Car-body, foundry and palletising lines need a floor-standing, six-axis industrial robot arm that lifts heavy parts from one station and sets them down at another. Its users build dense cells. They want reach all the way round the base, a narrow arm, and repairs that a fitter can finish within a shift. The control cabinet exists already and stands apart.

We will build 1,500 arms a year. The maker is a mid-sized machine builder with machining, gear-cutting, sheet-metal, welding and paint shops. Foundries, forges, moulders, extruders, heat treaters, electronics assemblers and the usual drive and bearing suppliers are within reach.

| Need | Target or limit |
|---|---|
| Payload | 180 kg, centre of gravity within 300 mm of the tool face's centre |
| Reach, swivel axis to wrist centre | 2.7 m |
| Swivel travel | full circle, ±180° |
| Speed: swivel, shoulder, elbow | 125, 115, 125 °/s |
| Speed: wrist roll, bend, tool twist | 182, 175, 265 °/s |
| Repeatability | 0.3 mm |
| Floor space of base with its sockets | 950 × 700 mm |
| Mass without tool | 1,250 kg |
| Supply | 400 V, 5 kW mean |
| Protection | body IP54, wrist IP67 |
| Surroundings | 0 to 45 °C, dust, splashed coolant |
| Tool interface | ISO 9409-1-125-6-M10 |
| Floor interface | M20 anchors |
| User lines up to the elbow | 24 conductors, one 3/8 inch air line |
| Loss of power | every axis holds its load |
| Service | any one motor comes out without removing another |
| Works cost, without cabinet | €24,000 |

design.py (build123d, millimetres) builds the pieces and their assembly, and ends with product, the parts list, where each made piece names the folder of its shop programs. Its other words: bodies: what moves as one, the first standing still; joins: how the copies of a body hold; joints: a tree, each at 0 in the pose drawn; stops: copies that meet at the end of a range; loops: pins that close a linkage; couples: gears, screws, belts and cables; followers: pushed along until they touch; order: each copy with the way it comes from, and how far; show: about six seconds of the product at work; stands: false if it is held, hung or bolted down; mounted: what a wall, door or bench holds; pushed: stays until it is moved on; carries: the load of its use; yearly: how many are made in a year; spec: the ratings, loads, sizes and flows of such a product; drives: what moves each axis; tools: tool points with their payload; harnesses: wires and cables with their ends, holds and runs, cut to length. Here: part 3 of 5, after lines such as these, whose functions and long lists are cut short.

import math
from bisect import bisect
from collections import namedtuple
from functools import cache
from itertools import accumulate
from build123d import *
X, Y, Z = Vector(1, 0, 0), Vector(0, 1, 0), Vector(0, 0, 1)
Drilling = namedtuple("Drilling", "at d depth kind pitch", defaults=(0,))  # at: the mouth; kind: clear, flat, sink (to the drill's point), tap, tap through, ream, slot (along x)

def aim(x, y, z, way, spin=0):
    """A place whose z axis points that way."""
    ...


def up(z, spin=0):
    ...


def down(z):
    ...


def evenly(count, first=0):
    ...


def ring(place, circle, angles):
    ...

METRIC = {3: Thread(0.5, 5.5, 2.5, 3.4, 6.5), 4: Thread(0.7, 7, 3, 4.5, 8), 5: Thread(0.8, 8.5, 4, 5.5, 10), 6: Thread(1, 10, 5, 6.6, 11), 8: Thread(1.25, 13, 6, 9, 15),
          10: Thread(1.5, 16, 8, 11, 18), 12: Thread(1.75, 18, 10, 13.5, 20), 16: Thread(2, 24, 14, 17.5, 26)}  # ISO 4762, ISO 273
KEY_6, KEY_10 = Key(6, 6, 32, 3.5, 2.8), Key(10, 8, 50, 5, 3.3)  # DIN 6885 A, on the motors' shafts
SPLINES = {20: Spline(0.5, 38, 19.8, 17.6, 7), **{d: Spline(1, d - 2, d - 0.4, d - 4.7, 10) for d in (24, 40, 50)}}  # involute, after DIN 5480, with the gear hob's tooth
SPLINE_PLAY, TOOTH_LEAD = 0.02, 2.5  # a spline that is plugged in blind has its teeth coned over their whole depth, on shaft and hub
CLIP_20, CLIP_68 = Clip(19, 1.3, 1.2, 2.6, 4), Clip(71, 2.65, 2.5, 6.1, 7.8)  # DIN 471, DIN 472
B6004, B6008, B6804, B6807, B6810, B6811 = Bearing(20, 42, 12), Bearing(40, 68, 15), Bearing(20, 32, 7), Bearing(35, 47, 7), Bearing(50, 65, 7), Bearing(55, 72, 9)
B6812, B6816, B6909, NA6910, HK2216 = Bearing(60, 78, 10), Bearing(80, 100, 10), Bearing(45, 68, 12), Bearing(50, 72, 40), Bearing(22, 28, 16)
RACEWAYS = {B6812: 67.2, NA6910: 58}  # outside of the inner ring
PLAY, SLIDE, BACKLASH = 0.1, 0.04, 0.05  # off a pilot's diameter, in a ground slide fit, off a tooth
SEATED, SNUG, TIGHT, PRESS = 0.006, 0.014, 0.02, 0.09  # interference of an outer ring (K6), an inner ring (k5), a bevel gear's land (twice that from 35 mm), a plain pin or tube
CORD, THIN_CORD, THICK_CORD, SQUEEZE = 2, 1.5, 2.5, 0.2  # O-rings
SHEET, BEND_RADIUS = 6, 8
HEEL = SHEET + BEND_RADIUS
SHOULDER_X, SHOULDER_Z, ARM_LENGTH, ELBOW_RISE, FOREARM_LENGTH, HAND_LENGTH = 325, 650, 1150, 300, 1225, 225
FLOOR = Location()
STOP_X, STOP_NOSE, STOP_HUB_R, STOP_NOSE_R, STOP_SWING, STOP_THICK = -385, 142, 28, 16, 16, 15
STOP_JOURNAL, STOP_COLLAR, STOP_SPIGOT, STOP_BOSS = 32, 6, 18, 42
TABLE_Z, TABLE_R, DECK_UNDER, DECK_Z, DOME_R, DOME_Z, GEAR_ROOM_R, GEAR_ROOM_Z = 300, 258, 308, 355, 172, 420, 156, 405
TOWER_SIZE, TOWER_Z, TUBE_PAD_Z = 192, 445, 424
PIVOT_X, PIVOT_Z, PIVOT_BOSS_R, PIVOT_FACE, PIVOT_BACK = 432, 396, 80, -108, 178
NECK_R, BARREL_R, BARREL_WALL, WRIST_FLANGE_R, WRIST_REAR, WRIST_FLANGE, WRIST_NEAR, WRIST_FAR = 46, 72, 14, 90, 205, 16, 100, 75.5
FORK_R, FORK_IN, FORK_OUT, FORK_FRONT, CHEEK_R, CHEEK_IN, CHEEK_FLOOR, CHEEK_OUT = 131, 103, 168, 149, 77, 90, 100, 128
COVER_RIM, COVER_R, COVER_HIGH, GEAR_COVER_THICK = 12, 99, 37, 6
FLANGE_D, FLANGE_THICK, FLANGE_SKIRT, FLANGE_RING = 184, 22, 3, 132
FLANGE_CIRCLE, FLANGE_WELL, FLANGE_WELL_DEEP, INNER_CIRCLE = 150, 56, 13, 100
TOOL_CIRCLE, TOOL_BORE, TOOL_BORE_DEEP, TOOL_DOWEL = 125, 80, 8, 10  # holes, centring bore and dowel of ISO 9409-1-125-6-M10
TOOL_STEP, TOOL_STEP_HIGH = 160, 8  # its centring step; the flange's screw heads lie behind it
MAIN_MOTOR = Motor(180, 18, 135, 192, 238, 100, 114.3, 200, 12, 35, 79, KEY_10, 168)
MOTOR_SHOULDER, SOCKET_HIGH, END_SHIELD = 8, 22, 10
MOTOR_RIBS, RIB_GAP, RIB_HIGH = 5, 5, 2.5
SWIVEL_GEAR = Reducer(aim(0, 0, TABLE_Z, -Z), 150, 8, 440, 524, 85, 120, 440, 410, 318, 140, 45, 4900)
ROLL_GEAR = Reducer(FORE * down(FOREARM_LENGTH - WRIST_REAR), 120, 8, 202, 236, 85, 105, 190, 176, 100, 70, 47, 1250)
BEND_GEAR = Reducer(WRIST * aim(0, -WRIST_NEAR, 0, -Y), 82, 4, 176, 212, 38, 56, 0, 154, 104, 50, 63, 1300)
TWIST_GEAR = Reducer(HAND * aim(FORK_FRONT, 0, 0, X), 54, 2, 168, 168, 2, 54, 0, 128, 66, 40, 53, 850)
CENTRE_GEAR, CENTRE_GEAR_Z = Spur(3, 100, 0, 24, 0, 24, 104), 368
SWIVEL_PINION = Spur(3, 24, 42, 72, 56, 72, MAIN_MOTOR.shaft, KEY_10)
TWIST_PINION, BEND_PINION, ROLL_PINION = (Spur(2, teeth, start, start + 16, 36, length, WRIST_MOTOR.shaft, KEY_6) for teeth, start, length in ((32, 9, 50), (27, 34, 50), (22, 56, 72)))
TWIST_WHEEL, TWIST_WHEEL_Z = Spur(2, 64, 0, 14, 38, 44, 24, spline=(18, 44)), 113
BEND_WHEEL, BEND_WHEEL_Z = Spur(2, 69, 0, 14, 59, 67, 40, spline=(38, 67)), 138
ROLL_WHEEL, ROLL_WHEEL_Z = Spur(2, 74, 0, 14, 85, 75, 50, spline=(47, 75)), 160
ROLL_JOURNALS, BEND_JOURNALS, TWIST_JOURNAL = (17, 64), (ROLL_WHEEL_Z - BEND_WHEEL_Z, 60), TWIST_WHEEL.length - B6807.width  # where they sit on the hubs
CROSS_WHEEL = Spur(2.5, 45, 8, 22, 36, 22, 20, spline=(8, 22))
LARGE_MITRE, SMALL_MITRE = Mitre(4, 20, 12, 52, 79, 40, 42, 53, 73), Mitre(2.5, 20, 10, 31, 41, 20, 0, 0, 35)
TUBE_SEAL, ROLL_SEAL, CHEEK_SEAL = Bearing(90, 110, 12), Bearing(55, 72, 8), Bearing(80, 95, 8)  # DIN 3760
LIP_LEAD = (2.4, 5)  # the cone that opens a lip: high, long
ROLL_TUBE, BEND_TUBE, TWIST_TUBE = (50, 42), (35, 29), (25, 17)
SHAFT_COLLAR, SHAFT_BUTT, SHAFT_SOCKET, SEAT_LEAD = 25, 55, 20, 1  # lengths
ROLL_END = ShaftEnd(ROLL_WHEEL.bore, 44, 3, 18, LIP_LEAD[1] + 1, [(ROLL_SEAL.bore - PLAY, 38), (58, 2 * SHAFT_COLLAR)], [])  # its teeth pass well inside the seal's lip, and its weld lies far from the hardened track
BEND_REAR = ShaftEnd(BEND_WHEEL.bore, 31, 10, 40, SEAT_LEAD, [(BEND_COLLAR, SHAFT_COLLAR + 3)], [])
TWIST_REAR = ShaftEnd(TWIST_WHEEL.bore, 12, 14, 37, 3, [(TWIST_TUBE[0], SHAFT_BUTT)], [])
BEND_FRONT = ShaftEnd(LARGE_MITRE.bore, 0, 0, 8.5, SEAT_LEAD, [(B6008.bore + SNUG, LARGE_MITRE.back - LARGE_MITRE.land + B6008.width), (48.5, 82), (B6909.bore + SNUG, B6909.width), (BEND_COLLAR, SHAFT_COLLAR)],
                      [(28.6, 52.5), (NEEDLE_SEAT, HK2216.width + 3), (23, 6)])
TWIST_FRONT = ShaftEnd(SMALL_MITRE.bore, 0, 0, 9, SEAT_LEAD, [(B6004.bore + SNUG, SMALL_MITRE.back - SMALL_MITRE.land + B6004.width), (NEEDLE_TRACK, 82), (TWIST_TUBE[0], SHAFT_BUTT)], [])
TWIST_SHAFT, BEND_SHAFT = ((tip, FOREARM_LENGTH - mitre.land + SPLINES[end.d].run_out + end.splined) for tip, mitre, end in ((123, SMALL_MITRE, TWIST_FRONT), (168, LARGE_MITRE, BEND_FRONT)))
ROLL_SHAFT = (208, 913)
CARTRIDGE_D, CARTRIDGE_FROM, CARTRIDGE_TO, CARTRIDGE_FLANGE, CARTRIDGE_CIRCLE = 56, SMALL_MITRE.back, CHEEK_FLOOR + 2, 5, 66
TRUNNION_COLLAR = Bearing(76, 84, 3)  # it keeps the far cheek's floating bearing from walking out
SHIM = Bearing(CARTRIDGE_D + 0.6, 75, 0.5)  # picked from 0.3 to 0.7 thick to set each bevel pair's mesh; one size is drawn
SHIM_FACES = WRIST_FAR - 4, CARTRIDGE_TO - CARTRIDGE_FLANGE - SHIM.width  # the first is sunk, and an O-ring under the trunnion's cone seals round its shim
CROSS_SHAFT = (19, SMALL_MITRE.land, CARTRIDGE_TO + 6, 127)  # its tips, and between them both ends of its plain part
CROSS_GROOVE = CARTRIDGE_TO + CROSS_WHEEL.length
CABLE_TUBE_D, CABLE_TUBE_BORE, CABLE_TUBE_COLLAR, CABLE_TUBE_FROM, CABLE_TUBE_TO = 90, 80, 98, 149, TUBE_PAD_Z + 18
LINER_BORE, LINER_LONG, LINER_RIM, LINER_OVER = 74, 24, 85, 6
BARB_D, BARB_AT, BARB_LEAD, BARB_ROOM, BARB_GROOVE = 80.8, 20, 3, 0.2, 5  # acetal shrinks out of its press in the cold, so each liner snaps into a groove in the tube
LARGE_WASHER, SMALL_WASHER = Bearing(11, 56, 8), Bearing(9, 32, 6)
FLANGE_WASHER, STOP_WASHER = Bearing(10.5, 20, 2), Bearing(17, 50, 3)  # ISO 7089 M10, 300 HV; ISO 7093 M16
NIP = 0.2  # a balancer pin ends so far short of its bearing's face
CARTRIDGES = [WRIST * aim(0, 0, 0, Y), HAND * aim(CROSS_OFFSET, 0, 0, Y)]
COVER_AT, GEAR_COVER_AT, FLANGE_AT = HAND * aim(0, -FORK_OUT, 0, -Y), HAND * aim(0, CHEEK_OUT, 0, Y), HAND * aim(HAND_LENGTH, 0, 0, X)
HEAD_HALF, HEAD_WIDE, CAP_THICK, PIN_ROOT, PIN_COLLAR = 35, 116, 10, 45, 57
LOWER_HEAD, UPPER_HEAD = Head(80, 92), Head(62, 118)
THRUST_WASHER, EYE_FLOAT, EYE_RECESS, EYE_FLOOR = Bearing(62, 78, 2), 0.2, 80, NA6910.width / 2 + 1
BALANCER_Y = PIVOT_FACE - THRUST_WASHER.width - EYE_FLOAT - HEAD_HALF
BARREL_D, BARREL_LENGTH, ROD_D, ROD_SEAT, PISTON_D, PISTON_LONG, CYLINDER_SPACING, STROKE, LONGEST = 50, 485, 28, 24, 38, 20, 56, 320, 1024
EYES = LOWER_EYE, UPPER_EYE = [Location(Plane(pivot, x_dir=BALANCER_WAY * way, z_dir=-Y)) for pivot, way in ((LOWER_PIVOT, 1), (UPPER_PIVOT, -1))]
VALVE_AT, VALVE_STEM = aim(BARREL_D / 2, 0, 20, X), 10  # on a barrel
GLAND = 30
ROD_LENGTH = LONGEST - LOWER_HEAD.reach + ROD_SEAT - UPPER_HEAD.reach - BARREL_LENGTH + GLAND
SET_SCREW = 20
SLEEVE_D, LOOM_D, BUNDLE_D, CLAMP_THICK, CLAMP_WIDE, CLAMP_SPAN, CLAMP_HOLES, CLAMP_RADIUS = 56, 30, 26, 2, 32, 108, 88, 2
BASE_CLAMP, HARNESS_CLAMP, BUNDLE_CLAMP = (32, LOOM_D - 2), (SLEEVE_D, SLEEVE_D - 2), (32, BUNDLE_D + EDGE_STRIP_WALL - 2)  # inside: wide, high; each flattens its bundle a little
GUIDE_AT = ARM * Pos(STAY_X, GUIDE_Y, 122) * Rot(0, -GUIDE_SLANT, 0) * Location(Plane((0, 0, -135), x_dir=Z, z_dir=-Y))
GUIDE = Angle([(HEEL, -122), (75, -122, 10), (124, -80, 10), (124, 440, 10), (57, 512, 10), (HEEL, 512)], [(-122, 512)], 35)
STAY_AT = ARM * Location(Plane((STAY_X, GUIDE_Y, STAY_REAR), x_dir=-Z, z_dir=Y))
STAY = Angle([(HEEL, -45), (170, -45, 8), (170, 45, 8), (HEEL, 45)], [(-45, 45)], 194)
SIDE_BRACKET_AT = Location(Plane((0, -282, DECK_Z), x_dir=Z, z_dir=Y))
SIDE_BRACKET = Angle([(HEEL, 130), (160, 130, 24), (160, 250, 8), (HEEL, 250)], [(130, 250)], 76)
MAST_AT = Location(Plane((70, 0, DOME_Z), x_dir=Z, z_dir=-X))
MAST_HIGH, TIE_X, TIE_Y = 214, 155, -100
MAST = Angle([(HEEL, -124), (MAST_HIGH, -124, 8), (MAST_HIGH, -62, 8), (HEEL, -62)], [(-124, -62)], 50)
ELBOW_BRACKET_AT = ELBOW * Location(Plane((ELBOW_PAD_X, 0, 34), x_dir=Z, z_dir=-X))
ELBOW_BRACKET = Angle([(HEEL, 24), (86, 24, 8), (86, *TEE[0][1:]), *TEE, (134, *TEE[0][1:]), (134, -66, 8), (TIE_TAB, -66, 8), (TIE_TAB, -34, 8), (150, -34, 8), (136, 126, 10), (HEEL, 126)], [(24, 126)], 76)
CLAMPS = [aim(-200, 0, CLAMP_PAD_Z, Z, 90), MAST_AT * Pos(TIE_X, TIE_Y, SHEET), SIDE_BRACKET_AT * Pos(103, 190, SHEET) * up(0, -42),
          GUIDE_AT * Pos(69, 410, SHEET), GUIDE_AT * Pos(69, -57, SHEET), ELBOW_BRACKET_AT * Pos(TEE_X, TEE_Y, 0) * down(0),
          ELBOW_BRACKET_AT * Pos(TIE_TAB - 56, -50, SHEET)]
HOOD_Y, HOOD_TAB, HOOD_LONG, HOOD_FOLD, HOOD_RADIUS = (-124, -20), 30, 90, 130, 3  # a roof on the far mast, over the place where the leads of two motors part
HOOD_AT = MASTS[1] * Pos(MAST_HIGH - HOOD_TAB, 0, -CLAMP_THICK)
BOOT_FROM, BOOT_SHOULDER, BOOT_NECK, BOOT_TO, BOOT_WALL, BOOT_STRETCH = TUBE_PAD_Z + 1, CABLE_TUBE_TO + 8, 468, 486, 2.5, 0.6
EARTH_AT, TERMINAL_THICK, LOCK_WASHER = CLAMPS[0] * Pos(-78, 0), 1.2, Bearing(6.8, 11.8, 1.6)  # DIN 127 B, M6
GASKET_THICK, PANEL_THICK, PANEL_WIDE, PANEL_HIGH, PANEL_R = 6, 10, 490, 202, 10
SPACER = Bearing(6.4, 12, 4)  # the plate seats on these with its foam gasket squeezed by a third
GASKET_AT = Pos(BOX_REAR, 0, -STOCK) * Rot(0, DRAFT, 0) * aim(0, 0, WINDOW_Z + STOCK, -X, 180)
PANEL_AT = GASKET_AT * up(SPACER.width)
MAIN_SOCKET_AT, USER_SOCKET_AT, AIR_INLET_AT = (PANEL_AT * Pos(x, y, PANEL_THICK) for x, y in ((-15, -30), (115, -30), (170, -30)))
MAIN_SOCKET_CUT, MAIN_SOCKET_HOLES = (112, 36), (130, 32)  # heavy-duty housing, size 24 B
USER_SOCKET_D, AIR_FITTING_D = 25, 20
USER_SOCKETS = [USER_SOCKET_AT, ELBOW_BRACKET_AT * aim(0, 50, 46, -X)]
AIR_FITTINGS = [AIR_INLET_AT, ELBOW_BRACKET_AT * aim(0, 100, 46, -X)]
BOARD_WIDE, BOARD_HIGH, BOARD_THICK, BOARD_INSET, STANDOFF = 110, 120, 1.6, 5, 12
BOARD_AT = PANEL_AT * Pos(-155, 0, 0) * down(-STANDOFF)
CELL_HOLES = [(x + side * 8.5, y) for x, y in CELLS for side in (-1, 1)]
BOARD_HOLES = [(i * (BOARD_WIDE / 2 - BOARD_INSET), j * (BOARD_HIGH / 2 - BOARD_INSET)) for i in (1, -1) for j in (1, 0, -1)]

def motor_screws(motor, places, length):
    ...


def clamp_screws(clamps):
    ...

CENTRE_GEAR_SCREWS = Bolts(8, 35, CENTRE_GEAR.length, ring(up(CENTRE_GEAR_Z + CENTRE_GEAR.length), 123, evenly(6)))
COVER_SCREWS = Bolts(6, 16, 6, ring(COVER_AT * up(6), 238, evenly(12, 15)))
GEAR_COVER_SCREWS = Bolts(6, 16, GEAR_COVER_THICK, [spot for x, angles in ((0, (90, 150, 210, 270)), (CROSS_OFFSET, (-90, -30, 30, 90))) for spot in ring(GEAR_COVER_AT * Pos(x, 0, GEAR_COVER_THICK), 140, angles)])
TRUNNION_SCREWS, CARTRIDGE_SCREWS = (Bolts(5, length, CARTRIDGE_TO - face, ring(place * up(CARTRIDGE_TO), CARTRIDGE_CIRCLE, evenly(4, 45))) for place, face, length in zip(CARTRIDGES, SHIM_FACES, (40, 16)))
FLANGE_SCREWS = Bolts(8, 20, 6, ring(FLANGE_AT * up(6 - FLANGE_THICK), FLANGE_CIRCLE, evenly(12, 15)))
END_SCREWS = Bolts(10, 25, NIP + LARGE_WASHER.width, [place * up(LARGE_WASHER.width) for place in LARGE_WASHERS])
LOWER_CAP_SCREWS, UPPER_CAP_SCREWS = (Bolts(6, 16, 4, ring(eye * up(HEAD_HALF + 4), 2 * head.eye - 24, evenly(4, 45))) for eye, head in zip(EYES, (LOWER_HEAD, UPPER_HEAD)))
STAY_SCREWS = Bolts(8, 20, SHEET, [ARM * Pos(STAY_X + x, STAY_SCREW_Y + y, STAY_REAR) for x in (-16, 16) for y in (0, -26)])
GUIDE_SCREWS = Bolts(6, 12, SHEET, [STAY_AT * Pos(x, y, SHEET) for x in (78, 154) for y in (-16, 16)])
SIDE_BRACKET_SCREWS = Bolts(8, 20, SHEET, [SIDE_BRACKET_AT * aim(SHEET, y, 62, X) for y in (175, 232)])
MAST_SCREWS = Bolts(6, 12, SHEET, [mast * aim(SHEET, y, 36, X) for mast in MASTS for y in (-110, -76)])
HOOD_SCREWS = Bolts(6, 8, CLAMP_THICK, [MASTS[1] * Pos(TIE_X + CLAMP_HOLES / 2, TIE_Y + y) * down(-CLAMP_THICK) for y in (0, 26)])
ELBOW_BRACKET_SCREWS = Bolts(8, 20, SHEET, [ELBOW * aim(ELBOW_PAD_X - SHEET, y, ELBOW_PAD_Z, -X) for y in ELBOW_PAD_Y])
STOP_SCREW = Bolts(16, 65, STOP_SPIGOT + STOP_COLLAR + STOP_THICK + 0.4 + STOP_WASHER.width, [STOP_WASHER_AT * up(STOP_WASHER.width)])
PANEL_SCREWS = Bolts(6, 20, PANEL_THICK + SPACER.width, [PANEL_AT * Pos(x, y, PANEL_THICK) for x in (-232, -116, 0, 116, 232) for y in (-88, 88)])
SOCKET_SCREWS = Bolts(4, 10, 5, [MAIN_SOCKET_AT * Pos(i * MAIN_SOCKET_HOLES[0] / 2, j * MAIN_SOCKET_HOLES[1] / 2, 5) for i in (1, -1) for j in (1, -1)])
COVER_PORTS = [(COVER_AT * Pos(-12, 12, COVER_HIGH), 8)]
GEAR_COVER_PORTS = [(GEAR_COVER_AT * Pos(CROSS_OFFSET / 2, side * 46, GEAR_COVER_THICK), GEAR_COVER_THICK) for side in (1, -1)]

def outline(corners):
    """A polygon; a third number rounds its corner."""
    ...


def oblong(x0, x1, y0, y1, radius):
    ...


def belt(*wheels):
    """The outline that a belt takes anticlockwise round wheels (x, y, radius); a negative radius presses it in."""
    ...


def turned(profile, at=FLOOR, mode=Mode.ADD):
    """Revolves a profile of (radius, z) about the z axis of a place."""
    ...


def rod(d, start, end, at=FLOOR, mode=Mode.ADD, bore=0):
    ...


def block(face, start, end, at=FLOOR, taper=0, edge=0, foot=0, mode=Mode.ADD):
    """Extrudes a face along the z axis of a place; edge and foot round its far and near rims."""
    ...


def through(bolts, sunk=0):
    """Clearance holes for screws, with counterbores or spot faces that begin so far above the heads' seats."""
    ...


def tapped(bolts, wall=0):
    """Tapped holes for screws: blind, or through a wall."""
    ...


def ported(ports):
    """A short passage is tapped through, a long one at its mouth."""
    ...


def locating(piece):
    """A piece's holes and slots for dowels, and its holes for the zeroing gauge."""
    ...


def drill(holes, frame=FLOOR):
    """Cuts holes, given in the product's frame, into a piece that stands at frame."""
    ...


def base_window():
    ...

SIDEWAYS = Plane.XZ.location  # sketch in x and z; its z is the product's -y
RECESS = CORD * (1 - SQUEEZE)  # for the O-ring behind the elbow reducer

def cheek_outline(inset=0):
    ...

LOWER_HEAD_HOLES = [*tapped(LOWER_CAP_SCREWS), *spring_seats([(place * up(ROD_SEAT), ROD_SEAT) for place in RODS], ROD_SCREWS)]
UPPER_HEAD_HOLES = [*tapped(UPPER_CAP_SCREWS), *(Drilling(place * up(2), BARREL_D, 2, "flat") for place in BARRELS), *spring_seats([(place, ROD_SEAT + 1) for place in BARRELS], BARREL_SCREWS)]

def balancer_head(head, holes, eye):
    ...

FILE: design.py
def make_lower_balancer_head():
    return balancer_head(LOWER_HEAD, LOWER_HEAD_HOLES, LOWER_EYE)


def make_upper_balancer_head():
    return balancer_head(UPPER_HEAD, UPPER_HEAD_HOLES, UPPER_EYE)


# ---------------------------------------------------------------- turned pieces

Round = namedtuple("Round", "outer inner")  # two runs of (radius, z), both with z rising


def stepped(steps, side=1, edge=0.5):
    """A run through steps of (diameter, from, to), with its free edges chamfered; side is -1 in a bore."""
    run = []
    for k, (d, start, end) in enumerate(steps):
        r = d / 2
        first, last = (min(edge, side * (d - steps[n][0]) / 2) if 0 <= n < len(steps) else edge for n in (k - 1, k + 1))
        run += [(r - side * first, start), (r, start + first)] if first > 0.1 and d else [(r, start)]
        run += [(r, end - last), (r - side * last, end)] if last > 0.1 and d else [(r, end)]
    return [point for k, point in enumerate(run) if k == 0 or math.dist(point, run[k - 1]) > 1e-6]


def round_piece(shape, holes=(), frame=FLOOR):
    inner = shape.inner or [(0, shape.outer[0][1]), (0, shape.outer[-1][1])]
    with BuildPart() as part:
        turned([*shape.outer, *reversed(inner)], up(0, 7))
        drill(holes, frame)
    return part.part


def cap_shape(head):
    top, spigot = HEAD_HALF + CAP_THICK, HEAD_HALF - 5
    return Round(stepped([(EYE_RECESS - 2 * PLAY, spigot, HEAD_HALF), (2 * head.eye - 4, HEAD_HALF, top)], edge=1.5), stepped([(63, spigot, HEAD_HALF + 4), (0, HEAD_HALF + 4, top)], -1))


def lip_lead(d, z):
    return [(d / 2 - LIP_LEAD[0], z), (d / 2, z + LIP_LEAD[1])]


PIN_FACE, PIN_END, THRUST_PILOT = BALANCER_Y - PIVOT_FACE, NA6910.width / 2, THRUST_WASHER.bore - 3 * PLAY
BALANCER_PIN = Round(stepped([(NA6910.bore + PRESS, PIN_FACE - PIN_ROOT, PIN_FACE), (THRUST_PILOT, PIN_FACE, -PIN_END - 2), (PIN_COLLAR, -PIN_END - 2, -PIN_END), (NA6910.bore, -PIN_END, PIN_END - NIP)], edge=0.6), [])
BALANCER_PIN_HOLES = tapped(END_SCREWS._replace(places=END_SCREWS.places[1:2]))
KEEPER_RIM, KEEPER_TOP = EYE_FLOOR + THRUST_WASHER.width + EYE_FLOAT, PIN_END + LARGE_WASHER.width
BALANCER_KEEPER = Round(stepped([(PIN_COLLAR, PIN_END, EYE_FLOOR), (THRUST_PILOT, EYE_FLOOR, KEEPER_RIM), (THRUST_WASHER.outside, KEEPER_RIM, KEEPER_TOP)], edge=0.3),
                        [(LARGE_WASHER.bore / 2, PIN_END), (LARGE_WASHER.bore / 2, KEEPER_TOP)])
CABLE_TUBE = Round([*lip_lead(CABLE_TUBE_D, CABLE_TUBE_FROM),
                    *stepped([(CABLE_TUBE_D, CABLE_TUBE_FROM, GEAR_ROOM_Z), (CABLE_TUBE_D + 2 + PRESS, GEAR_ROOM_Z, TUBE_PAD_Z), (CABLE_TUBE_COLLAR, TUBE_PAD_Z, CABLE_TUBE_TO)], edge=0.4)[2:]],
                   stepped([(CABLE_TUBE_BORE, CABLE_TUBE_FROM, CABLE_TUBE_TO)], -1, 1))
TUBE_GROOVES = [(BARB_D + 2 * BARB_ROOM, start, start + BARB_GROOVE) for start in (CABLE_TUBE_FROM + BARB_AT - BARB_ROOM, CABLE_TUBE_TO - BARB_AT + BARB_ROOM - BARB_GROOVE)]
TUBE_LINER = Round([(CABLE_TUBE_BORE / 2 - 0.5, -LINER_LONG), (BARB_D / 2, BARB_LEAD - LINER_LONG), *stepped([(BARB_D, -LINER_LONG, 0), (LINER_RIM, 0, LINER_OVER)])[2:]],
                   stepped([(LINER_BORE, -LINER_LONG, LINER_OVER)], -1, 1.5))
LINER_SEAT = (CABLE_TUBE_BORE + PRESS, -BARB_AT, 0)  # between barb and rim
CROSS_SHOULDERS = CARTRIDGE_FROM + B6004.width, CARTRIDGE_TO - B6004.width
CARTRIDGE_BORES = [(B6004.outside - SEATED, CARTRIDGE_FROM, CROSS_SHOULDERS[0]), (36, *CROSS_SHOULDERS), (B6004.outside - SEATED, CROSS_SHOULDERS[1], CARTRIDGE_TO)]
TRUNNION_FROM, FLANGE_FROM = (face + SHIM.width for face in SHIM_FACES)
TRUNNION_TO = CARTRIDGE_TO + TRUNNION_COLLAR.width
TRUNNION = Round([*stepped([(CARTRIDGE_D - SLIDE, CARTRIDGE_FROM, TRUNNION_FROM), (B6816.bore, TRUNNION_FROM, CARTRIDGE_TO)])[:3], *lip_lead(B6816.bore, TRUNNION_FROM),
                  *stepped([(B6816.bore, TRUNNION_FROM, CARTRIDGE_TO), (TRUNNION_COLLAR.outside, CARTRIDGE_TO, TRUNNION_TO)])[2:]],
                 stepped([*CARTRIDGE_BORES, (TRUNNION_COLLAR.bore, CARTRIDGE_TO, TRUNNION_TO)], -1))
CARTRIDGE = Round(stepped([(CARTRIDGE_D - SLIDE, CARTRIDGE_FROM, FLANGE_FROM), (B6816.bore - 2, FLANGE_FROM, CARTRIDGE_TO)]), stepped(CARTRIDGE_BORES, -1))
CROSS_SHAFT_SHAPE = Round(stepped([(SPLINES[B6004.bore].tips, *CROSS_SHAFT[:2]), (B6004.bore + SNUG, CROSS_SHAFT[1], CROSS_SHOULDERS[0]), (24, *CROSS_SHOULDERS),
                                   (B6004.bore + SNUG, CROSS_SHOULDERS[1], CROSS_SHAFT[2]), (B6004.bore - PLAY, *CROSS_SHAFT[2:])]), [])
WRIST_COVER = Round([(BEND_GEAR.flange / 2 + 0.4, -3), (BEND_GEAR.flange / 2 + 0.9, -2.5), (BEND_GEAR.flange / 2 + 0.9, 0), (FORK_R, 0), (FORK_R, COVER_RIM, 3), (COVER_R + 4, COVER_RIM, 3), (COVER_R, COVER_HIGH, 9), (COVER_R - 12, COVER_HIGH)],
                    [(103, -3), (103, 2), (92, 2), (90, COVER_HIGH - 12), (86, COVER_HIGH - 8), (0, COVER_HIGH - 8), (0, COVER_HIGH)])
WRIST_COVER_HOLES = [*through(COVER_SCREWS, 6), *ported(COVER_PORTS)]
TOOL_FLANGE = Round(stepped([(FLANGE_D, -FLANGE_THICK - FLANGE_SKIRT, -TOOL_STEP_HIGH), (TOOL_STEP, -TOOL_STEP_HIGH, 0)], edge=1.5),
                    stepped([(TWIST_GEAR.body, -FLANGE_THICK - FLANGE_SKIRT, -FLANGE_THICK), (0, -FLANGE_THICK, -FLANGE_WELL_DEEP), (FLANGE_WELL, -FLANGE_WELL_DEEP, -TOOL_BORE_DEEP), (TOOL_BORE, -TOOL_BORE_DEEP, 0)], -1))
TOOL_FLANGE_HOLES = [*through(FLANGE_SCREWS, 16), *(Drilling(place, 10, 14, "tap", METRIC[10].pitch) for place in ring(FLANGE_AT, TOOL_CIRCLE, evenly(6, 30))),
                     *(Drilling(place, 8, 12, "tap", METRIC[8].pitch) for place in ring(FLANGE_AT, INNER_CIRCLE, evenly(6))),
                     Drilling(FLANGE_AT * Pos(TOOL_CIRCLE / 2, 0), TOOL_DOWEL, 10, "ream"), *locating("Tool flange")]
STOP_BUSH_ENDS = 0.5 - STOP_SPIGOT, STOP_SCREW.grip - STOP_SPIGOT - STOP_WASHER.width
STOP_BUSH = Round(stepped([(STOP_JOURNAL - PLAY, STOP_BUSH_ENDS[0], 0), (38, 0, STOP_COLLAR), (STOP_JOURNAL - 3 * PLAY, STOP_COLLAR, STOP_BUSH_ENDS[1])]), stepped([(METRIC[16].clear, *STOP_BUSH_ENDS)], -1))


def washer_shape(size):
    return Round(stepped([(size.outside, 0, size.width)]), [(size.bore / 2, 0), (size.bore / 2, size.width)])


def make_lower_balancer_cap():
    return round_piece(cap_shape(LOWER_HEAD), through(LOWER_CAP_SCREWS, 6), LOWER_EYE)


def make_upper_balancer_cap():
    return round_piece(cap_shape(UPPER_HEAD), through(UPPER_CAP_SCREWS, 6), UPPER_EYE)


def make_balancer_pin():
    return round_piece(BALANCER_PIN, BALANCER_PIN_HOLES, LOWER_EYE)


def make_balancer_keeper():
    return round_piece(BALANCER_KEEPER)


def make_stop_bush():
    return round_piece(STOP_BUSH)


def make_cable_tube():
    with BuildPart() as part:
        add(round_piece(CABLE_TUBE))
        for d, start, end in TUBE_GROOVES:
            rod(d, start, end, mode=Mode.SUBTRACT)
    return part.part


def make_tube_liner():
    """One in each end keeps the harness off the steel tube and its lips."""
    d, start, end = LINER_SEAT
    with BuildPart() as part:
        add(round_piece(TUBE_LINER))
        rod(2 * d, start, end, mode=Mode.SUBTRACT, bore=d)
    return part.part


def boot_run(wall):
    skirt, neck, rise = (CABLE_TUBE_COLLAR - BOOT_STRETCH) / 2 + wall, LOOM_D / 2 + wall, 0.6 * wall
    return [(skirt, BOOT_FROM), (skirt, BOOT_SHOULDER + rise, 5 + wall), (neck, BOOT_NECK + rise, 5 - wall), (neck, BOOT_TO)]


def make_cable_boot():
    return round_piece(Round(boot_run(BOOT_WALL), boot_run(0)))


def make_bearing_cartridge():
    return round_piece(CARTRIDGE, through(CARTRIDGE_SCREWS), CARTRIDGES[1])


def make_trunnion_cartridge():
    """It carries the first cross shaft inside, and the far cheek's bearing and seal outside."""
    return round_piece(TRUNNION, through(TRUNNION_SCREWS), CARTRIDGES[0])


def make_wrist_cover():
    return round_piece(WRIST_COVER, WRIST_COVER_HOLES, COVER_AT)


def make_tool_flange():
    return round_piece(TOOL_FLANGE, TOOL_FLANGE_HOLES, FLANGE_AT)


def make_large_end_washer():
    return round_piece(washer_shape(LARGE_WASHER))


def make_small_end_washer():
    return round_piece(washer_shape(SMALL_WASHER))


# ---------------------------------------------------------------- shafts and gears


def key_face(key):
    with BuildSketch() as sketch:
        SlotOverall(key.length, key.width)
    return sketch.face()


def half_tooth(module, teeth, r, backlash=BACKLASH):
    """Half the angle that a 20 degree involute tooth spans at a radius."""
    pitch_r, pressure = module * teeth / 2, math.radians(20)
    roll = math.acos(min(pitch_r * math.cos(pressure) / r, 1))
    return (math.pi * module / 2 - backlash) / (2 * pitch_r) + math.tan(pressure) - pressure - math.tan(roll) + roll


def toothed_face(module, teeth, backlash=BACKLASH):
    pitch_r, step = module * teeth / 2, 2 * math.pi / teeth
    root, tip = pitch_r - 1.25 * module, pitch_r + module
    start = max(root, pitch_r * math.cos(math.radians(20)))

    def point(r, tooth, side):
        angle = tooth * step + side * half_tooth(module, teeth, r, backlash)
        return Vector(r * math.cos(angle), r * math.sin(angle))

    edges = []
    for k in range(teeth):
        for side in (-1, 1):
            edges.append(Edge.make_three_point_arc(*(point(r, k, side) for r in (start, (start + tip) / 2, tip))))
            if start > root:
                edges.append(Edge.make_line(point(root, k, side), point(start, k, side)))
        edges += [Edge.make_line(point(tip, k, -1), point(tip, k, 1)), Edge.make_line(point(root, k, 1), point(root, k + 1, -1))]
    return Face(Wire(edges))


def spline_bore(d):
    return d - 4 * SPLINES[d].module


def spline_face(d, play=0):
    return toothed_face(SPLINES[d].module, SPLINES[d].teeth, play)

def shaft_spline(d, start, end, at=FLOOR):
    with BuildSketch(mode=Mode.PRIVATE) as gaps:
        Circle(d / 2 + 1)
        add(spline_face(d, SPLINE_PLAY), mode=Mode.SUBTRACT)
    block(gaps.face(), start, end, at, mode=Mode.SUBTRACT)


def hub_spline(d, start, end):
    block(spline_face(d), start, end, mode=Mode.SUBTRACT)


def shaft_neck(end):
    return SPLINES[end.d].neck, end.splined, end.splined + SPLINES[end.d].run_out


def in_turn(start, lands):
    """Steps of (diameter, from, to) from lands of (diameter, length)."""
    marks = list(accumulate((long for _, long in lands), initial=start))
    return [(d, a, b) for (d, _), a, b in zip(lands, marks, marks[1:])]


def end_lands(end):
    return in_turn(shaft_neck(end)[2], end.lands)


def socket_floor(end):
    return end_lands(end)[-1][2] - SHAFT_SOCKET


def end_run(end):
    """The outside of a splined end, before its neck is cut."""
    (neck, _, start), tips = shaft_neck(end), SPLINES[end.d].tips / 2
    tip = [(end.point / 2, 0), (neck / 2, end.nose / 2), (neck / 2, end.nose), (tips, end.nose + TOOTH_LEAD)] if end.nose else [(tips - 0.4, 0), (tips, 0.4)]
    return [*tip, (tips, start), (end.lands[0][0] / 2, start + end.lead), *stepped(end_lands(end), edge=0.4)[2:]]


def end_blank(end, tube):
    """An end that is flush with its tube has a spigot and a bevel, for a butt weld through the whole wall; the others have a socket."""
    floor = socket_floor(end)
    if end.lands[-1][0] == tube[0]:
        root = tube[1] / 2 + 0.5
        return Round([*end_run(end)[:-2], (tube[0] / 2, floor + root - tube[0] / 2), (root, floor), (tube[1] / 2 - PLAY, floor), *stepped([(tube[1] - 2 * PLAY, floor, floor + SHAFT_SOCKET)])[2:]], [])
    bores = [*end.bores, (tube[1], floor - sum(long for _, long in end.bores)), (tube[0] + PLAY / 2, SHAFT_SOCKET)]
    return Round(end_run(end), stepped(in_turn(0, bores), -1, 0.4))


def cut_spline(end, at=FLOOR):
    neck, start, stop = shaft_neck(end)
    rod(2 * neck, start, stop, at * up(0, 90), Mode.SUBTRACT, neck)
    shaft_spline(end.d, end.nose - 1, start + 1, at)


def shaft_end(end, tube):
    with BuildPart() as part:
        add(round_piece(end_blank(end, tube)))
        cut_spline(end)
    return part.part


def shaft_middle(tips, rear, front, tube):
    """Drawn tube. Its two ends are TIG welded on in a turning jig, and the shaft is then straightened."""
    with BuildPart() as part:
        rod(tube[0], tips[0] + socket_floor(rear), tips[1] - socket_floor(front), bore=tube[1])
    return part.part


def make_twist_shaft():
    return shaft_middle(TWIST_SHAFT, TWIST_REAR, TWIST_FRONT, TWIST_TUBE)


def make_bend_shaft():
    return shaft_middle(BEND_SHAFT, BEND_REAR, BEND_FRONT, BEND_TUBE)


def make_roll_shaft():
    return shaft_middle(ROLL_SHAFT, ROLL_END, ROLL_END, ROLL_TUBE)


def make_twist_shaft_rear_end():
    return shaft_end(TWIST_REAR, TWIST_TUBE)


def make_twist_shaft_front_end():
    return shaft_end(TWIST_FRONT, TWIST_TUBE)


def make_bend_shaft_rear_end():
    return shaft_end(BEND_REAR, BEND_TUBE)


def make_bend_shaft_front_end():
    return shaft_end(BEND_FRONT, BEND_TUBE)


def make_roll_shaft_end():
    return shaft_end(ROLL_END, ROLL_TUBE)


CROSS_SPLINE = SPLINES[CROSS_WHEEL.bore]
CROSS_GROOVES = [(CROSS_SPLINE.neck, CROSS_SHAFT[1] - CROSS_SPLINE.run_out, CROSS_SHAFT[1]), (CROSS_SPLINE.neck, CROSS_SHAFT[2], CROSS_SHAFT[2] + CROSS_SPLINE.run_out),
                 (CLIP_20.groove, CROSS_GROOVE, CROSS_GROOVE + CLIP_20.slot)]


def make_cross_shaft():
    with BuildPart() as part:
        add(round_piece(CROSS_SHAFT_SHAPE))
        shaft_spline(CROSS_WHEEL.bore, CROSS_SHAFT[0] - 1, CROSS_SHAFT[1] - 1)
        shaft_spline(CROSS_WHEEL.bore, CROSS_SHAFT[2] + 1, CROSS_SHAFT[3] + 1)
        for d, start, end in CROSS_GROOVES:
            rod(2 * d, start, end, up(0, 90), Mode.SUBTRACT, d)
    return part.part


def hub_keyway(bore, key, start, end):
    block(outline([(0, -key.width / 2), (bore / 2 + key.hub, -key.width / 2), (bore / 2 + key.hub, key.width / 2), (0, key.width / 2)]), start, end, mode=Mode.SUBTRACT)


def spur_blank(gear, over=0):
    rim = [(gear.hub, 0, gear.start), (gear.module * (gear.teeth + 2) + over, gear.start, gear.end), (gear.hub, gear.end, gear.length)]
    bore = [(gear.bore, 0, gear.length)]
    spline = gear.spline and (spline_bore(gear.bore), *gear.spline)
    if gear is CROSS_WHEEL:
        rim[:1] = [(23.6, 0, 1), (gear.hub, 1, gear.start)]  # the nose bears on an inner ring
        bore = [(gear.bore + SNUG + SLIDE, 0, gear.spline[0]), spline]  # a plain land centres it
    if gear is TWIST_WHEEL:
        rim[2:] = [(gear.hub, gear.end, TWIST_JOURNAL), (B6807.bore + SNUG, TWIST_JOURNAL, gear.length)]
        bore = [(B6804.outside - SEATED, 0, B6804.width), (28.5, B6804.width, gear.spline[0]), spline]
    if gear is BEND_WHEEL:
        (rear, front), floor = BEND_JOURNALS, TWIST_WHEEL_Z + TWIST_WHEEL.length - BEND_WHEEL_Z
        rim[2:] = [(gear.hub, gear.end, rear), (B6811.bore + SNUG, rear, rear + B6811.width), (B6811.bore - 1.5, rear + B6811.width, front), (B6810.bore + SNUG, front, gear.length)]
        bore = [(B6807.outside + 2, 0, floor - 8), (B6807.outside - SEATED, floor - 8, floor), (gear.bore + 3, floor, gear.spline[0]), spline]
    if gear is ROLL_WHEEL:
        (rear, front), inner, waist = ROLL_JOURNALS, BEND_JOURNALS[1] - BEND_JOURNALS[0] - 1, gear.spline[0] + 6
        rim[2:] = [(gear.hub, gear.end, rear), (B6816.bore + SNUG, rear, rear + B6816.width), (B6816.bore - 2, rear + B6816.width, waist), (65, waist, front), (B6812.bore + SNUG, front, gear.length)]
        bore = [(B6811.outside - SEATED, 0, B6811.width), (67, B6811.width, inner), (B6810.outside - TIGHT, inner, gear.spline[0]), spline]
    inside = stepped(bore, -1)
    if gear in (TWIST_WHEEL, BEND_WHEEL, ROLL_WHEEL):
        inside[-2:] = [(spline[0] / 2, gear.length - TOOTH_LEAD), (spline[0] / 2 + TOOTH_LEAD, gear.length)]
    return Round(stepped([step for step in rim if step[2] > step[1]], edge=0.3), inside)


def spur_gear(gear, holes=(), frame=FLOOR):
    with BuildPart() as part:
        block(toothed_face(gear.module, gear.teeth), -1, gear.length + 1)
        add(round_piece(spur_blank(gear, 2)), mode=Mode.INTERSECT)
        if gear.key:
            hub_keyway(gear.bore, gear.key, -1, gear.length + 1)
        if gear.spline:
            hub_spline(gear.bore, *gear.spline)
        drill(holes, frame)
    return part.part


# The flanks are ground after hardening, and the bevels lapped in pairs; neither is a step here
def make_centre_gear():
    return spur_gear(CENTRE_GEAR, through(CENTRE_GEAR_SCREWS), up(CENTRE_GEAR_Z))


def make_swivel_pinion():
    return spur_gear(SWIVEL_PINION)


def make_roll_pinion():
    return spur_gear(ROLL_PINION)


def make_bend_pinion():
    return spur_gear(BEND_PINION)


def make_twist_pinion():
    return spur_gear(TWIST_PINION)


def make_roll_wheel():
    return spur_gear(ROLL_WHEEL)


def make_bend_wheel():
    return spur_gear(BEND_WHEEL)


def make_twist_wheel():
    return spur_gear(TWIST_WHEEL)


def make_cross_wheel():
    return spur_gear(CROSS_WHEEL)


def mitre_point(gear, above, scale=1):
    """(radius, z) of a point so far above the pitch cone at the heel, drawn in toward the apex by scale."""
    heel = gear.module * gear.teeth / 2
    return (heel + above / math.sqrt(2)) * scale, (heel - above / math.sqrt(2)) * scale


def mitre_toe(gear):
    return 1 - gear.face / (gear.module * gear.teeth / math.sqrt(2))


def mitre_flank(gear):
    """Root, middle and top of one side of a tooth gap at the heel: (across, above the pitch cone)."""
    teeth = gear.teeth * math.sqrt(2)
    pitch_r = gear.module * teeth / 2
    spots = [(r, math.pi / teeth - half_tooth(gear.module, teeth, r)) for r in (pitch_r + k * gear.module for k in (-1.25, 0, 1.25))]
    return [(r * math.sin(angle), r * math.cos(angle) - pitch_r) for r, angle in spots]


def mitre_blank(gear):
    toe, under = mitre_toe(gear), -1.6 * gear.module
    nose, heel = mitre_point(gear, under, toe), mitre_point(gear, under)
    outer = [mitre_point(gear, gear.module, toe), mitre_point(gear, gear.module), heel, *stepped([(gear.hub, heel[1], gear.back - 1)])[1:], (gear.bore / 2 + 3.5, gear.back - 1), (gear.bore / 2 + 3.5, gear.back)]
    outer[3] = (gear.hub / 2, heel[1])
    spline = (spline_bore(gear.bore), gear.floor or nose[1], gear.land)
    bore = [(gear.recess - TIGHT, nose[1], gear.floor), spline, (gear.bore - 2 * TIGHT, gear.land, gear.back)] if gear.recess else [spline, (gear.bore - TIGHT, gear.land, gear.back)]
    return Round(outer, [(outer[0][0] - 0.4, outer[0][1]), (nose[0] - 0.4, nose[1]), *stepped(bore, -1)])


def mitre_gear(gear):
    """A straight bevel gear for shafts at a right angle; its apex is the origin. Its land is pressed on as far as the spline's end."""
    def gap(scale):
        left, right = ([Vector(mitre_point(gear, above, scale)[0], side * across * scale, mitre_point(gear, above, scale)[1]) for across, above in mitre_flank(gear)] for side in (1, -1))
        return Wire([Edge.make_three_point_arc(*left), Edge.make_line(left[2], right[2]), Edge.make_three_point_arc(*right[::-1]), Edge.make_line(right[0], left[0])])

    cutter = Solid.make_loft([gap(mitre_toe(gear) - 0.04), gap(1.04)], ruled=True)
    with BuildPart() as part:
        add(round_piece(mitre_blank(gear)))
        with PolarLocations(0, gear.teeth, 180 / gear.teeth):
            add(cutter, mode=Mode.SUBTRACT)
        hub_spline(gear.bore, 0, gear.land)
    return part.part


def make_large_bevel_gear():
    return mitre_gear(LARGE_MITRE)


def make_small_bevel_gear():
    return mitre_gear(SMALL_MITRE)


# ---------------------------------------------------------------- sheet pieces and the board

STAY_HOLES = [*through(STAY_SCREWS), *through(GUIDE_SCREWS)]
GUIDE_HOLES = [*tapped(GUIDE_SCREWS, SHEET), *tapped(clamp_screws(CLAMPS[3:5]), SHEET)]
SIDE_BRACKET_HOLES = [*through(SIDE_BRACKET_SCREWS), *tapped(clamp_screws(CLAMPS[2:3]), SHEET)]
MAST_HOLES = [*through(MAST_SCREWS)[:2], *(Drilling(MAST_AT * Pos(TIE_X + x, TIE_Y, SHEET), 10, SHEET, "clear") for x in (-11, 11)), *tapped(clamp_screws(CLAMPS[1:2]), SHEET),
              *(hole._replace(at=up(0, 180) * hole.at) for hole in tapped(HOOD_SCREWS, SHEET)[1:])]
ELBOW_BRACKET_HOLES = [*through(ELBOW_BRACKET_SCREWS), *tapped(clamp_screws(CLAMPS[5:]), SHEET), Drilling(USER_SOCKETS[1], USER_SOCKET_D + 0.5, SHEET, "clear"), Drilling(AIR_FITTINGS[1], AIR_FITTING_D + 0.5, SHEET, "clear")]
PANEL_HOLES = [*through(PANEL_SCREWS), *tapped(SOCKET_SCREWS), Drilling(USER_SOCKET_AT, USER_SOCKET_D + 0.5, PANEL_THICK, "clear"), Drilling(AIR_INLET_AT, AIR_FITTING_D + 0.5, PANEL_THICK, "clear"),
               *(Drilling(BOARD_AT * Pos(x, y, -STANDOFF), 3, 6, "tap", METRIC[3].pitch) for x, y in BOARD_HOLES)]
GASKET_HOLES = [hole._replace(d=SPACER.outside) for hole in through(PANEL_SCREWS)]
GEAR_COVER_HOLES = [*through(GEAR_COVER_SCREWS), *ported(GEAR_COVER_PORTS)]


def angle_bracket(angle, holes, frame):
    fold = outline([(HEEL + 1, 0), (0, 0, HEEL), (0, angle.leg), (SHEET, angle.leg), (SHEET, SHEET, BEND_RADIUS), (HEEL + 1, SHEET)])
    with BuildPart() as part:
        block(outline(angle.outline), 0, SHEET)
        for start, end in angle.tabs:
            block(fold, -start, -end, SIDEWAYS)
        drill(holes, frame)
    return part.part


def make_harness_guide():
    return angle_bracket(GUIDE, GUIDE_HOLES, GUIDE_AT)


def make_guide_stay():
    return angle_bracket(STAY, STAY_HOLES, STAY_AT)


def make_side_bracket():
    return angle_bracket(SIDE_BRACKET, SIDE_BRACKET_HOLES, SIDE_BRACKET_AT)


def make_harness_mast():
    return angle_bracket(MAST, MAST_HOLES, MAST_AT)


def make_harness_hood():
    with BuildPart() as part:
        with BuildSketch(Plane.XZ.offset(-HOOD_Y[1])):
            with BuildLine():
                tab = Line((0, 0), (HOOD_TAB, 0))
                fold = JernArc(tab @ 1, tab % 1, HOOD_RADIUS + CLAMP_THICK, HOOD_FOLD)
                PolarLine(fold @ 1, HOOD_LONG, HOOD_FOLD)
                offset(amount=CLAMP_THICK, side=Side.LEFT)
            make_face()
        extrude(amount=HOOD_Y[1] - HOOD_Y[0], dir=-Y)
        drill(through(HOOD_SCREWS), HOOD_AT)
    return part.part


def make_elbow_bracket():
    return angle_bracket(ELBOW_BRACKET, ELBOW_BRACKET_HOLES, ELBOW_BRACKET_AT)


def saddle_clamp(d, high):
    inner, outer, half, centre = d / 2, d / 2 + CLAMP_THICK, CLAMP_SPAN / 2, high - d / 2
    foot = outline([(inner, centre), (inner, 0, CLAMP_RADIUS + CLAMP_THICK), (half, 0), (half, CLAMP_THICK), (outer, CLAMP_THICK, CLAMP_RADIUS), (outer, centre)])
    with BuildPart() as part:
        with BuildSketch(Plane.XZ):
            with Locations((0, centre)):
                Circle(outer)
                Circle(inner, mode=Mode.SUBTRACT)
                Rectangle(2 * outer, outer, align=(Align.CENTER, Align.MAX), mode=Mode.SUBTRACT)
            add([foot, foot.mirror(Plane.YZ)])
        extrude(amount=CLAMP_WIDE / 2, both=True)
        drill(through(clamp_screws([FLOOR])))
    return part.part


def make_base_clamp():
    return saddle_clamp(*BASE_CLAMP)


def make_harness_clamp():
    return saddle_clamp(*HARNESS_CLAMP)


def make_bundle_clamp():
    return saddle_clamp(*BUNDLE_CLAMP)


def panel_outline():
    return oblong(-PANEL_WIDE / 2, PANEL_WIDE / 2, -PANEL_HIGH / 2, PANEL_HIGH / 2, PANEL_R)


def socket_window():
    return PANEL_AT.inverse() * MAIN_SOCKET_AT * up(-PANEL_THICK) * oblong(-MAIN_SOCKET_CUT[0] / 2, MAIN_SOCKET_CUT[0] / 2, -MAIN_SOCKET_CUT[1] / 2, MAIN_SOCKET_CUT[1] / 2, 3)


def make_connector_plate():
    with BuildPart() as part:
        block(panel_outline(), 0, PANEL_THICK)
        block(socket_window(), -1, PANEL_THICK + 1, mode=Mode.SUBTRACT)
        drill(PANEL_HOLES, PANEL_AT)
    return part.part


def make_plate_gasket():
    with BuildPart() as part:
        block(panel_outline(), 0, GASKET_THICK)
        block(base_window(), 0, GASKET_THICK, mode=Mode.SUBTRACT)
        drill(GASKET_HOLES, GASKET_AT)
    return part.part


def make_gear_cover():
    with BuildPart() as part:
        block(cheek_outline(), 0, GEAR_COVER_THICK)
        drill(GEAR_COVER_HOLES, GEAR_COVER_AT)
    return part.part


def stop_outline():
    """A pawl that swings aside, so that the swivel makes a full turn."""
    with BuildSketch() as sketch:
        add(belt((0, 0, STOP_HUB_R), (STOP_NOSE, 0, STOP_NOSE_R)))
        Circle(STOP_JOURNAL / 2, mode=Mode.SUBTRACT)
    return sketch.face()


def make_swivel_stop():
    with BuildPart() as part:
        block(stop_outline(), 0, STOP_THICK)
    return part.part


def shim_outline():
    with BuildSketch() as sketch:
        Circle(SHIM.outside / 2)
        Circle(SHIM.bore / 2, mode=Mode.SUBTRACT)
        with PolarLocations(CARTRIDGE_CIRCLE / 2, len(CARTRIDGE_SCREWS.places), 45):
            Circle(METRIC[CARTRIDGE_SCREWS.size].clear / 2, mode=Mode.SUBTRACT)
    return sketch.face()


def make_cartridge_shim():
    with BuildPart() as part:
        block(shim_outline(), 0, SHIM.width)
    return part.part


def make_encoder_board():
    with BuildPart() as part:
        with BuildSketch():
            Rectangle(BOARD_WIDE, BOARD_HIGH)
            with Locations(*BOARD_HOLES, *CELL_HOLES):
                Circle(1.6, mode=Mode.SUBTRACT)
        extrude(amount=BOARD_THICK)
    return part.part


# ---------------------------------------------------------------- bought: servo motors


def motor_section(motor, less):
    """A square with its corners cut back for the screws."""
    half, notch = motor.square / 2 - less, motor.circle / math.sqrt(8) - motor.screw - less / 2
    quarter = [(half, -notch + 8, 6), (half, notch - 8, 6), (notch + 4, notch, 3), (notch, notch + 4, 3)]
    return outline([(x * c - y * s, x * s + y * c, r) for c, s in ((1, 0), (0, 1), (-1, 0), (0, -1)) for x, y, r in quarter])


def power_socket(motor):
    return aim(motor.square / 2 + SOCKET_HIGH, 0, -(motor.stator + motor.brake) / 2, X)


def encoder_socket(motor):
    return aim(motor.cap / 2 + SOCKET_HIGH, 0, -(motor.brake + motor.length) / 2 - 2, X)


def motor_stator(motor):
    half = motor.square / 2
    with BuildPart() as part:
        block(oblong(-half, half, -half, half, 16), -motor.flange, 0)
        with BuildSketch(Plane.XY.offset(-motor.stator)):
            add(motor_section(motor, 4))
            with PolarLocations(half - 4, 4):
                with GridLocations(0, motor.square / 12, 1, MOTOR_RIBS):
                    Rectangle(2 * RIB_HIGH, RIB_GAP, mode=Mode.SUBTRACT)
        extrude(amount=motor.stator - motor.flange)
        turned([(0, 0), (motor.pilot / 2 - PLAY / 2, 0), (motor.pilot / 2 - PLAY / 2, 4), (motor.pilot / 2 - 1, 5), (0, 5)])
        rod(0.55 * motor.square + 1, -motor.stator, -25, mode=Mode.SUBTRACT)
        rod(motor.shaft + 5 + PLAY, -30, 6, mode=Mode.SUBTRACT)
        drill(through(motor_screws(motor, [FLOOR], 0)))
    return part.part


def motor_brake(motor):
    with BuildPart() as part:
        block(motor_section(motor, 0), -motor.stator, -motor.stator - END_SHIELD if motor.drum else -motor.brake, edge=2)
        if motor.drum:
            r, step = motor.drum / 2, END_SHIELD - motor.brake
            turned([(0, -motor.brake), (r - 20, -motor.brake, 2), (r - 16, step), (r, step, 4), (r, -motor.stator - 1), (0, -motor.stator - 1)], up(0, 90))
        for place in ring(down(step), motor.drum - 17, evenly(4, 45)) if motor.drum else ring(down(-motor.brake), motor.cap + 30, evenly(4, 25)):
            rod(METRIC[4].head, 0, 4, place)  # the heads of its tie screws
        rod(26, -SOCKET_HIGH - 2, 0, power_socket(motor))
        block(oblong(-19, 19, -19, 19, 4), -SOCKET_HIGH - 12, 6 - SOCKET_HIGH, power_socket(motor))
        rod(motor.shaft + PLAY, -motor.brake, -motor.stator, mode=Mode.SUBTRACT)
    return part.part


def motor_encoder(motor):
    r = motor.cap / 2
    with BuildPart() as part:
        turned([(0, -motor.length), (r, -motor.length, 5), (r, -motor.brake - 8), (r + 10, -motor.brake - 6, 2), (r + 10, -motor.brake), (r - 20, -motor.brake), (r - 20, -motor.brake - 14), (0, -motor.brake - 14)], up(0, 90))
        rod(19, -SOCKET_HIGH - 4, 0, encoder_socket(motor))
    return part.part


def motor_rotor(motor, screw):
    r, drum = motor.shaft / 2, 0.55 * motor.square / 2
    with BuildPart() as part:
        turned([(0, -motor.brake - 10), (r, -motor.brake - 10), (r, 0.2 - motor.stator), (drum, 0.2 - motor.stator), (drum, -25.2), (r + 2.5, -25.2), (r + 2.5, MOTOR_SHOULDER), (r - 0.01, MOTOR_SHOULDER),
                (r - 0.01, motor.reach - 1), (r - 1, motor.reach), (screw / 2, motor.reach), (screw / 2, motor.reach - 24), (0, motor.reach - 24)], up(0, 90))
        block(key_face(motor.key), 0, motor.key.height, Location(Plane((r - motor.key.shaft, 0, motor.reach - 5 - motor.key.length / 2), x_dir=Z, z_dir=X)))
    return part.part


# ---------------------------------------------------------------- bought: cycloidal reducers


def reducer_waist(gear, gap):
    """The carrier's outline; the case's pin ring runs in its waist, between the two main bearings."""
    r, third = gear.carrier / 2 + gap, round(gear.length / 3)
    return [(r, third + gap), (r - 3, third + gap), (r - 3, 2 * third - gap), (r, 2 * third - gap)]


def reducer_case(gear, holes):
    body, flange, pilot, inner = gear.body / 2 - PLAY / 2, gear.flange / 2 - PLAY / 2, gear.pilot / 2 - PLAY / 2, gear.carrier / 2 + PLAY
    with BuildPart() as part:
        turned([(inner, gear.gap), *reducer_waist(gear, PLAY), (inner, gear.length), (min(body, pilot if gear.pilot else body) - 1, gear.length), (min(body, pilot if gear.pilot else body), gear.length - 1),
                *([(pilot, gear.flange_to), (body, gear.flange_to)] if 0 < pilot < body else []), (body, gear.gap + 3), (body - 3, gear.gap)])
        rod(2 * inner + 2, gear.length - 2, gear.length, bore=gear.bore + 1)  # seal plate
        if flange > body:
            turned([(body - 2, gear.flange_from), *stepped([(2 * flange, gear.flange_from, gear.flange_to)]), (body - 2, gear.flange_to)])
        if pilot > body:
            rod(2 * pilot, gear.flange_to - 1, gear.flange_to + 12, bore=2 * body - 4)
        drill(holes, gear.at)
    return part.part


def make_twist_reducer_case():
    with BuildPart() as part:
        add(reducer_case(TWIST_GEAR, TWIST_HOLES[0]))
        rod(FLANGE_RING + 2.4 * CORD, TWIST_GEAR.length - RECESS, TWIST_GEAR.length, mode=Mode.SUBTRACT, bore=FLANGE_RING - 0.4 * CORD)
    return part.part


def reducer_carrier(gear, holes):
    r, spigot, bore, middle = gear.carrier / 2, gear.spigot / 2 - PLAY / 2, gear.bore / 2 + PLAY / 2, round(gear.length * 0.6)
    with BuildPart() as part:
        turned([(bore, 0), (spigot - 3.5, 0), (spigot - 3.5, -6), (spigot - 0.5, -6), (spigot, -5.5), (spigot, 0), (r, 0), *reducer_waist(gear, 0), (r, gear.length - 3), (bore, gear.length - 3),
                (bore, middle + 5 + PLAY), (bore + 4, middle + 5 + PLAY), (bore + 4, middle - 5 - PLAY), (bore, middle - 5 - PLAY)])
        drill(holes, gear.at)
    return part.part


def sun_gear(gear, start, end):
    middle = round(gear.length * 0.6)
    rod(gear.bore, start, end)
    rod(gear.bore + 7, middle - 5, middle + 5)


def make_swivel_reducer_input():
    top = TABLE_Z - CENTRE_GEAR_Z
    with BuildPart() as part:
        sun_gear(SWIVEL_GEAR, top, SWIVEL_GEAR.length - 3)
        rod(CENTRE_GEAR.bore - PLAY / 2, top - 12, top)
        rod(CABLE_TUBE_D + 4, top - 12, SWIVEL_GEAR.length, mode=Mode.SUBTRACT)
        rod(TUBE_SEAL.outside, SWIVEL_GEAR.length - 3 - TUBE_SEAL.width, SWIVEL_GEAR.length, mode=Mode.SUBTRACT)
        drill(tapped(CENTRE_GEAR_SCREWS), SWIVEL_GEAR.at)
    return part.part


def motor_input(gear, motor_at):
    """An input gear that is bored and keyed for the motor's shaft; it is drawn in the motor's frame."""
    with BuildPart() as sun:
        sun_gear(gear, 4, gear.length - 3)
    with BuildPart() as part:
        add(motor_at.inverse() * gear.at * sun.part)
        rod(gear.bore - 2, MOTOR_SHOULDER + 1, 90)
        rod(MAIN_MOTOR.shaft, 0, MAIN_MOTOR.reach + 2, mode=Mode.SUBTRACT)
        hub_keyway(MAIN_MOTOR.shaft, KEY_10, 0, MAIN_MOTOR.reach)
    return part.part


def make_roll_reducer_input():
    floor = FOREARM_LENGTH - WRIST_REAR - ROLL_SHAFT[1] - 1
    with BuildPart() as part:
        sun_gear(ROLL_GEAR, 4, floor + 24)
        rod(ROLL_TUBE[1], 0, floor, mode=Mode.SUBTRACT)
        rod(spline_bore(ROLL_WHEEL.bore), floor, floor + 25, mode=Mode.SUBTRACT)
        hub_spline(ROLL_WHEEL.bore, floor, floor + 25)
    return part.part


def shaft_input(gear, mitre, face, shim=0):
    """An input gear whose splined shaft carries a bevel gear; face is the reducer's distance from the apex."""
    tip, land, shoulder = mitre.back - 22 - face, mitre.land + 0.5 - face, mitre.back + shim - face
    with BuildPart() as part:
        turned([(0, tip), *stepped([(SPLINES[mitre.bore].tips, tip, land), (mitre.bore, land, shoulder + 2)]), (0, shoulder + 2)], up(0, 7))
        shaft_spline(mitre.bore, tip - 1, land)
        sun_gear(gear, shoulder, gear.length - 3)
    return part.part


def make_gas_spring_barrel():
    with BuildPart() as part:
        spigot, bore, floor = (ROD_D - PLAY) / 2, PISTON_D / 2 + PLAY / 2, BARREL_LENGTH - GLAND - PISTON_LONG - STROKE
        turned([(0, -ROD_SEAT), (spigot - 1, -ROD_SEAT), (spigot, 1 - ROD_SEAT), (spigot, 0), (BARREL_D / 2 - 2, 0), (BARREL_D / 2, 3), (BARREL_D / 2, BARREL_LENGTH, 3),
                (ROD_D / 2, BARREL_LENGTH), (ROD_D / 2, BARREL_LENGTH - GLAND), (bore, BARREL_LENGTH - GLAND), (bore, floor), (0, floor)], up(0, 90))
        rod(VALVE_STEM, -VALVE_STEM, 1, VALVE_AT, Mode.SUBTRACT)
    return part.part


def make_gas_spring_valve():
    with BuildPart() as part:
        turned([(0, -VALVE_STEM), (VALVE_STEM / 2, -VALVE_STEM), (VALVE_STEM / 2, 12), (7, 12), (7, 24, 2), (0, 24)])
        block(hexagon(17), 0, 9)
    return part.part


def make_gas_spring_rod():
    with BuildPart() as part:
        turned([(0, 0), *stepped([(ROD_D - PLAY, 0, ROD_LENGTH), (PISTON_D, ROD_LENGTH, ROD_LENGTH + PISTON_LONG)]), (0, ROD_LENGTH + PISTON_LONG)])
    return part.part


# ---------------------------------------------------------------- bought: standard parts


def hexagon(flats):
    with BuildSketch() as sketch:
        RegularPolygon(flats / 2, 6, major_radius=False)
    return sketch.face()


@cache
def cap_screw(size, length):
    r, head = size / 2, METRIC[size].head / 2
    with BuildPart() as part:
        turned([(0, -length), (r - 0.4, -length), (r, 0.4 - length), (r, 0), (head, 0), (head, 0.9 * size), (head - 0.1 * size, size), (0, size)])
        block(hexagon(METRIC[size].key), 0.45 * size, size, mode=Mode.SUBTRACT)
    return part.part


def screws(*groups):
    return [place * cap_screw(bolts.size, bolts.length) for bolts in groups for place in bolts.places]


def make_set_screw():
    with BuildPart() as part:
        turned([(0, -SET_SCREW), (2.75, -SET_SCREW), (4, 1.25 - SET_SCREW), (4, 0), (0, 0)])
        block(hexagon(4), -5, 0, mode=Mode.SUBTRACT)
    return part.part


@cache
def bearing_ring(bearing, inner):
    middle = RACEWAYS.get(bearing, bearing.bore + 0.32 * (bearing.outside - bearing.bore))
    with BuildPart() as part:
        rod(middle if inner else bearing.outside, 0, bearing.width, bore=bearing.bore if inner else middle + PLAY)
        chamfer(part.edges().filter_by(GeomType.CIRCLE).group_by(SortBy.RADIUS)[0 if inner else -1], 0.5)
        if bearing not in (NA6910, B6804):
            gap, ball = 0 if inner else SLIDE, (bearing.outside - bearing.bore) / 4
            rod(middle + ball + PLAY * (not inner), -ball / 2 - gap, ball / 2 + gap, up(bearing.width / 2), Mode.ADD if inner else Mode.SUBTRACT, middle - 1)
    return part.part


@cache
def plain_ring(size):
    with BuildPart() as part:
        rod(size.outside, 0, size.width, bore=size.bore)
    return part.part


def make_lock_washer():
    with BuildPart() as part:
        rod(LOCK_WASHER.outside, 0, LOCK_WASHER.width, bore=LOCK_WASHER.bore)
        with Locations(Location((LOCK_WASHER.outside / 2, 0, LOCK_WASHER.width / 2), (30, 0, 0))):
            Box(LOCK_WASHER.outside / 2, 0.4, 4 * LOCK_WASHER.width, mode=Mode.SUBTRACT)
    return part.part

def make_circlip(clip=CLIP_20):
    r, across = clip.groove / 2, 0.95 * clip.lug
    with BuildPart() as part:
        with BuildSketch():
            with Locations((0, 0.2 * clip.wide)):
                Circle(r + 0.8 * clip.wide)
            Rectangle(2 * across + clip.lug, r + clip.lug + 1, align=(Align.CENTER, Align.MAX))
            Circle(r + clip.lug, mode=Mode.INTERSECT)
            Circle(r, mode=Mode.SUBTRACT)
            Rectangle(2 * across - clip.lug, 2 * r, align=(Align.CENTER, Align.MAX), mode=Mode.SUBTRACT)
            with Locations(*((x, -math.sqrt((r + clip.lug / 2) ** 2 - across**2)) for x in (-across, across))):
                Circle(clip.lug / 4, mode=Mode.SUBTRACT)
        extrude(amount=clip.thick)
    return part.part


def make_bore_circlip(clip=CLIP_68):
    r, gap = clip.groove / 2, 9
    with BuildPart() as part:
        with BuildSketch():
            Circle(r)
            with Locations((0, -0.2 * clip.wide)):
                Circle(r - 0.8 * clip.wide, mode=Mode.SUBTRACT)
            with Locations((0, -r)):
                Rectangle(gap + 2 * clip.wide, 2 * clip.lug)
            Circle(r, mode=Mode.INTERSECT)
            Rectangle(gap, 2 * r, align=(Align.CENTER, Align.MAX), mode=Mode.SUBTRACT)
            with Locations(*((side * (gap + clip.wide) / 2, 0.6 * clip.lug - r) for side in (-1, 1))):
                Circle(1.5, mode=Mode.SUBTRACT)
        extrude(amount=clip.thick)
    return part.part


NEEDLE_BEARING_BORE = 22  # shaft diameter, inside the needles
NEEDLE_BEARING_OD = 28  # outside diameter, once pressed in
NEEDLE_BEARING_L = 16  # width
NEEDLE_BEARING_NEEDLE = 2  # needle diameter
NEEDLE_BEARING_N = 29  # needles
NEEDLE_BEARING_WALL = 1.0  # cup wall
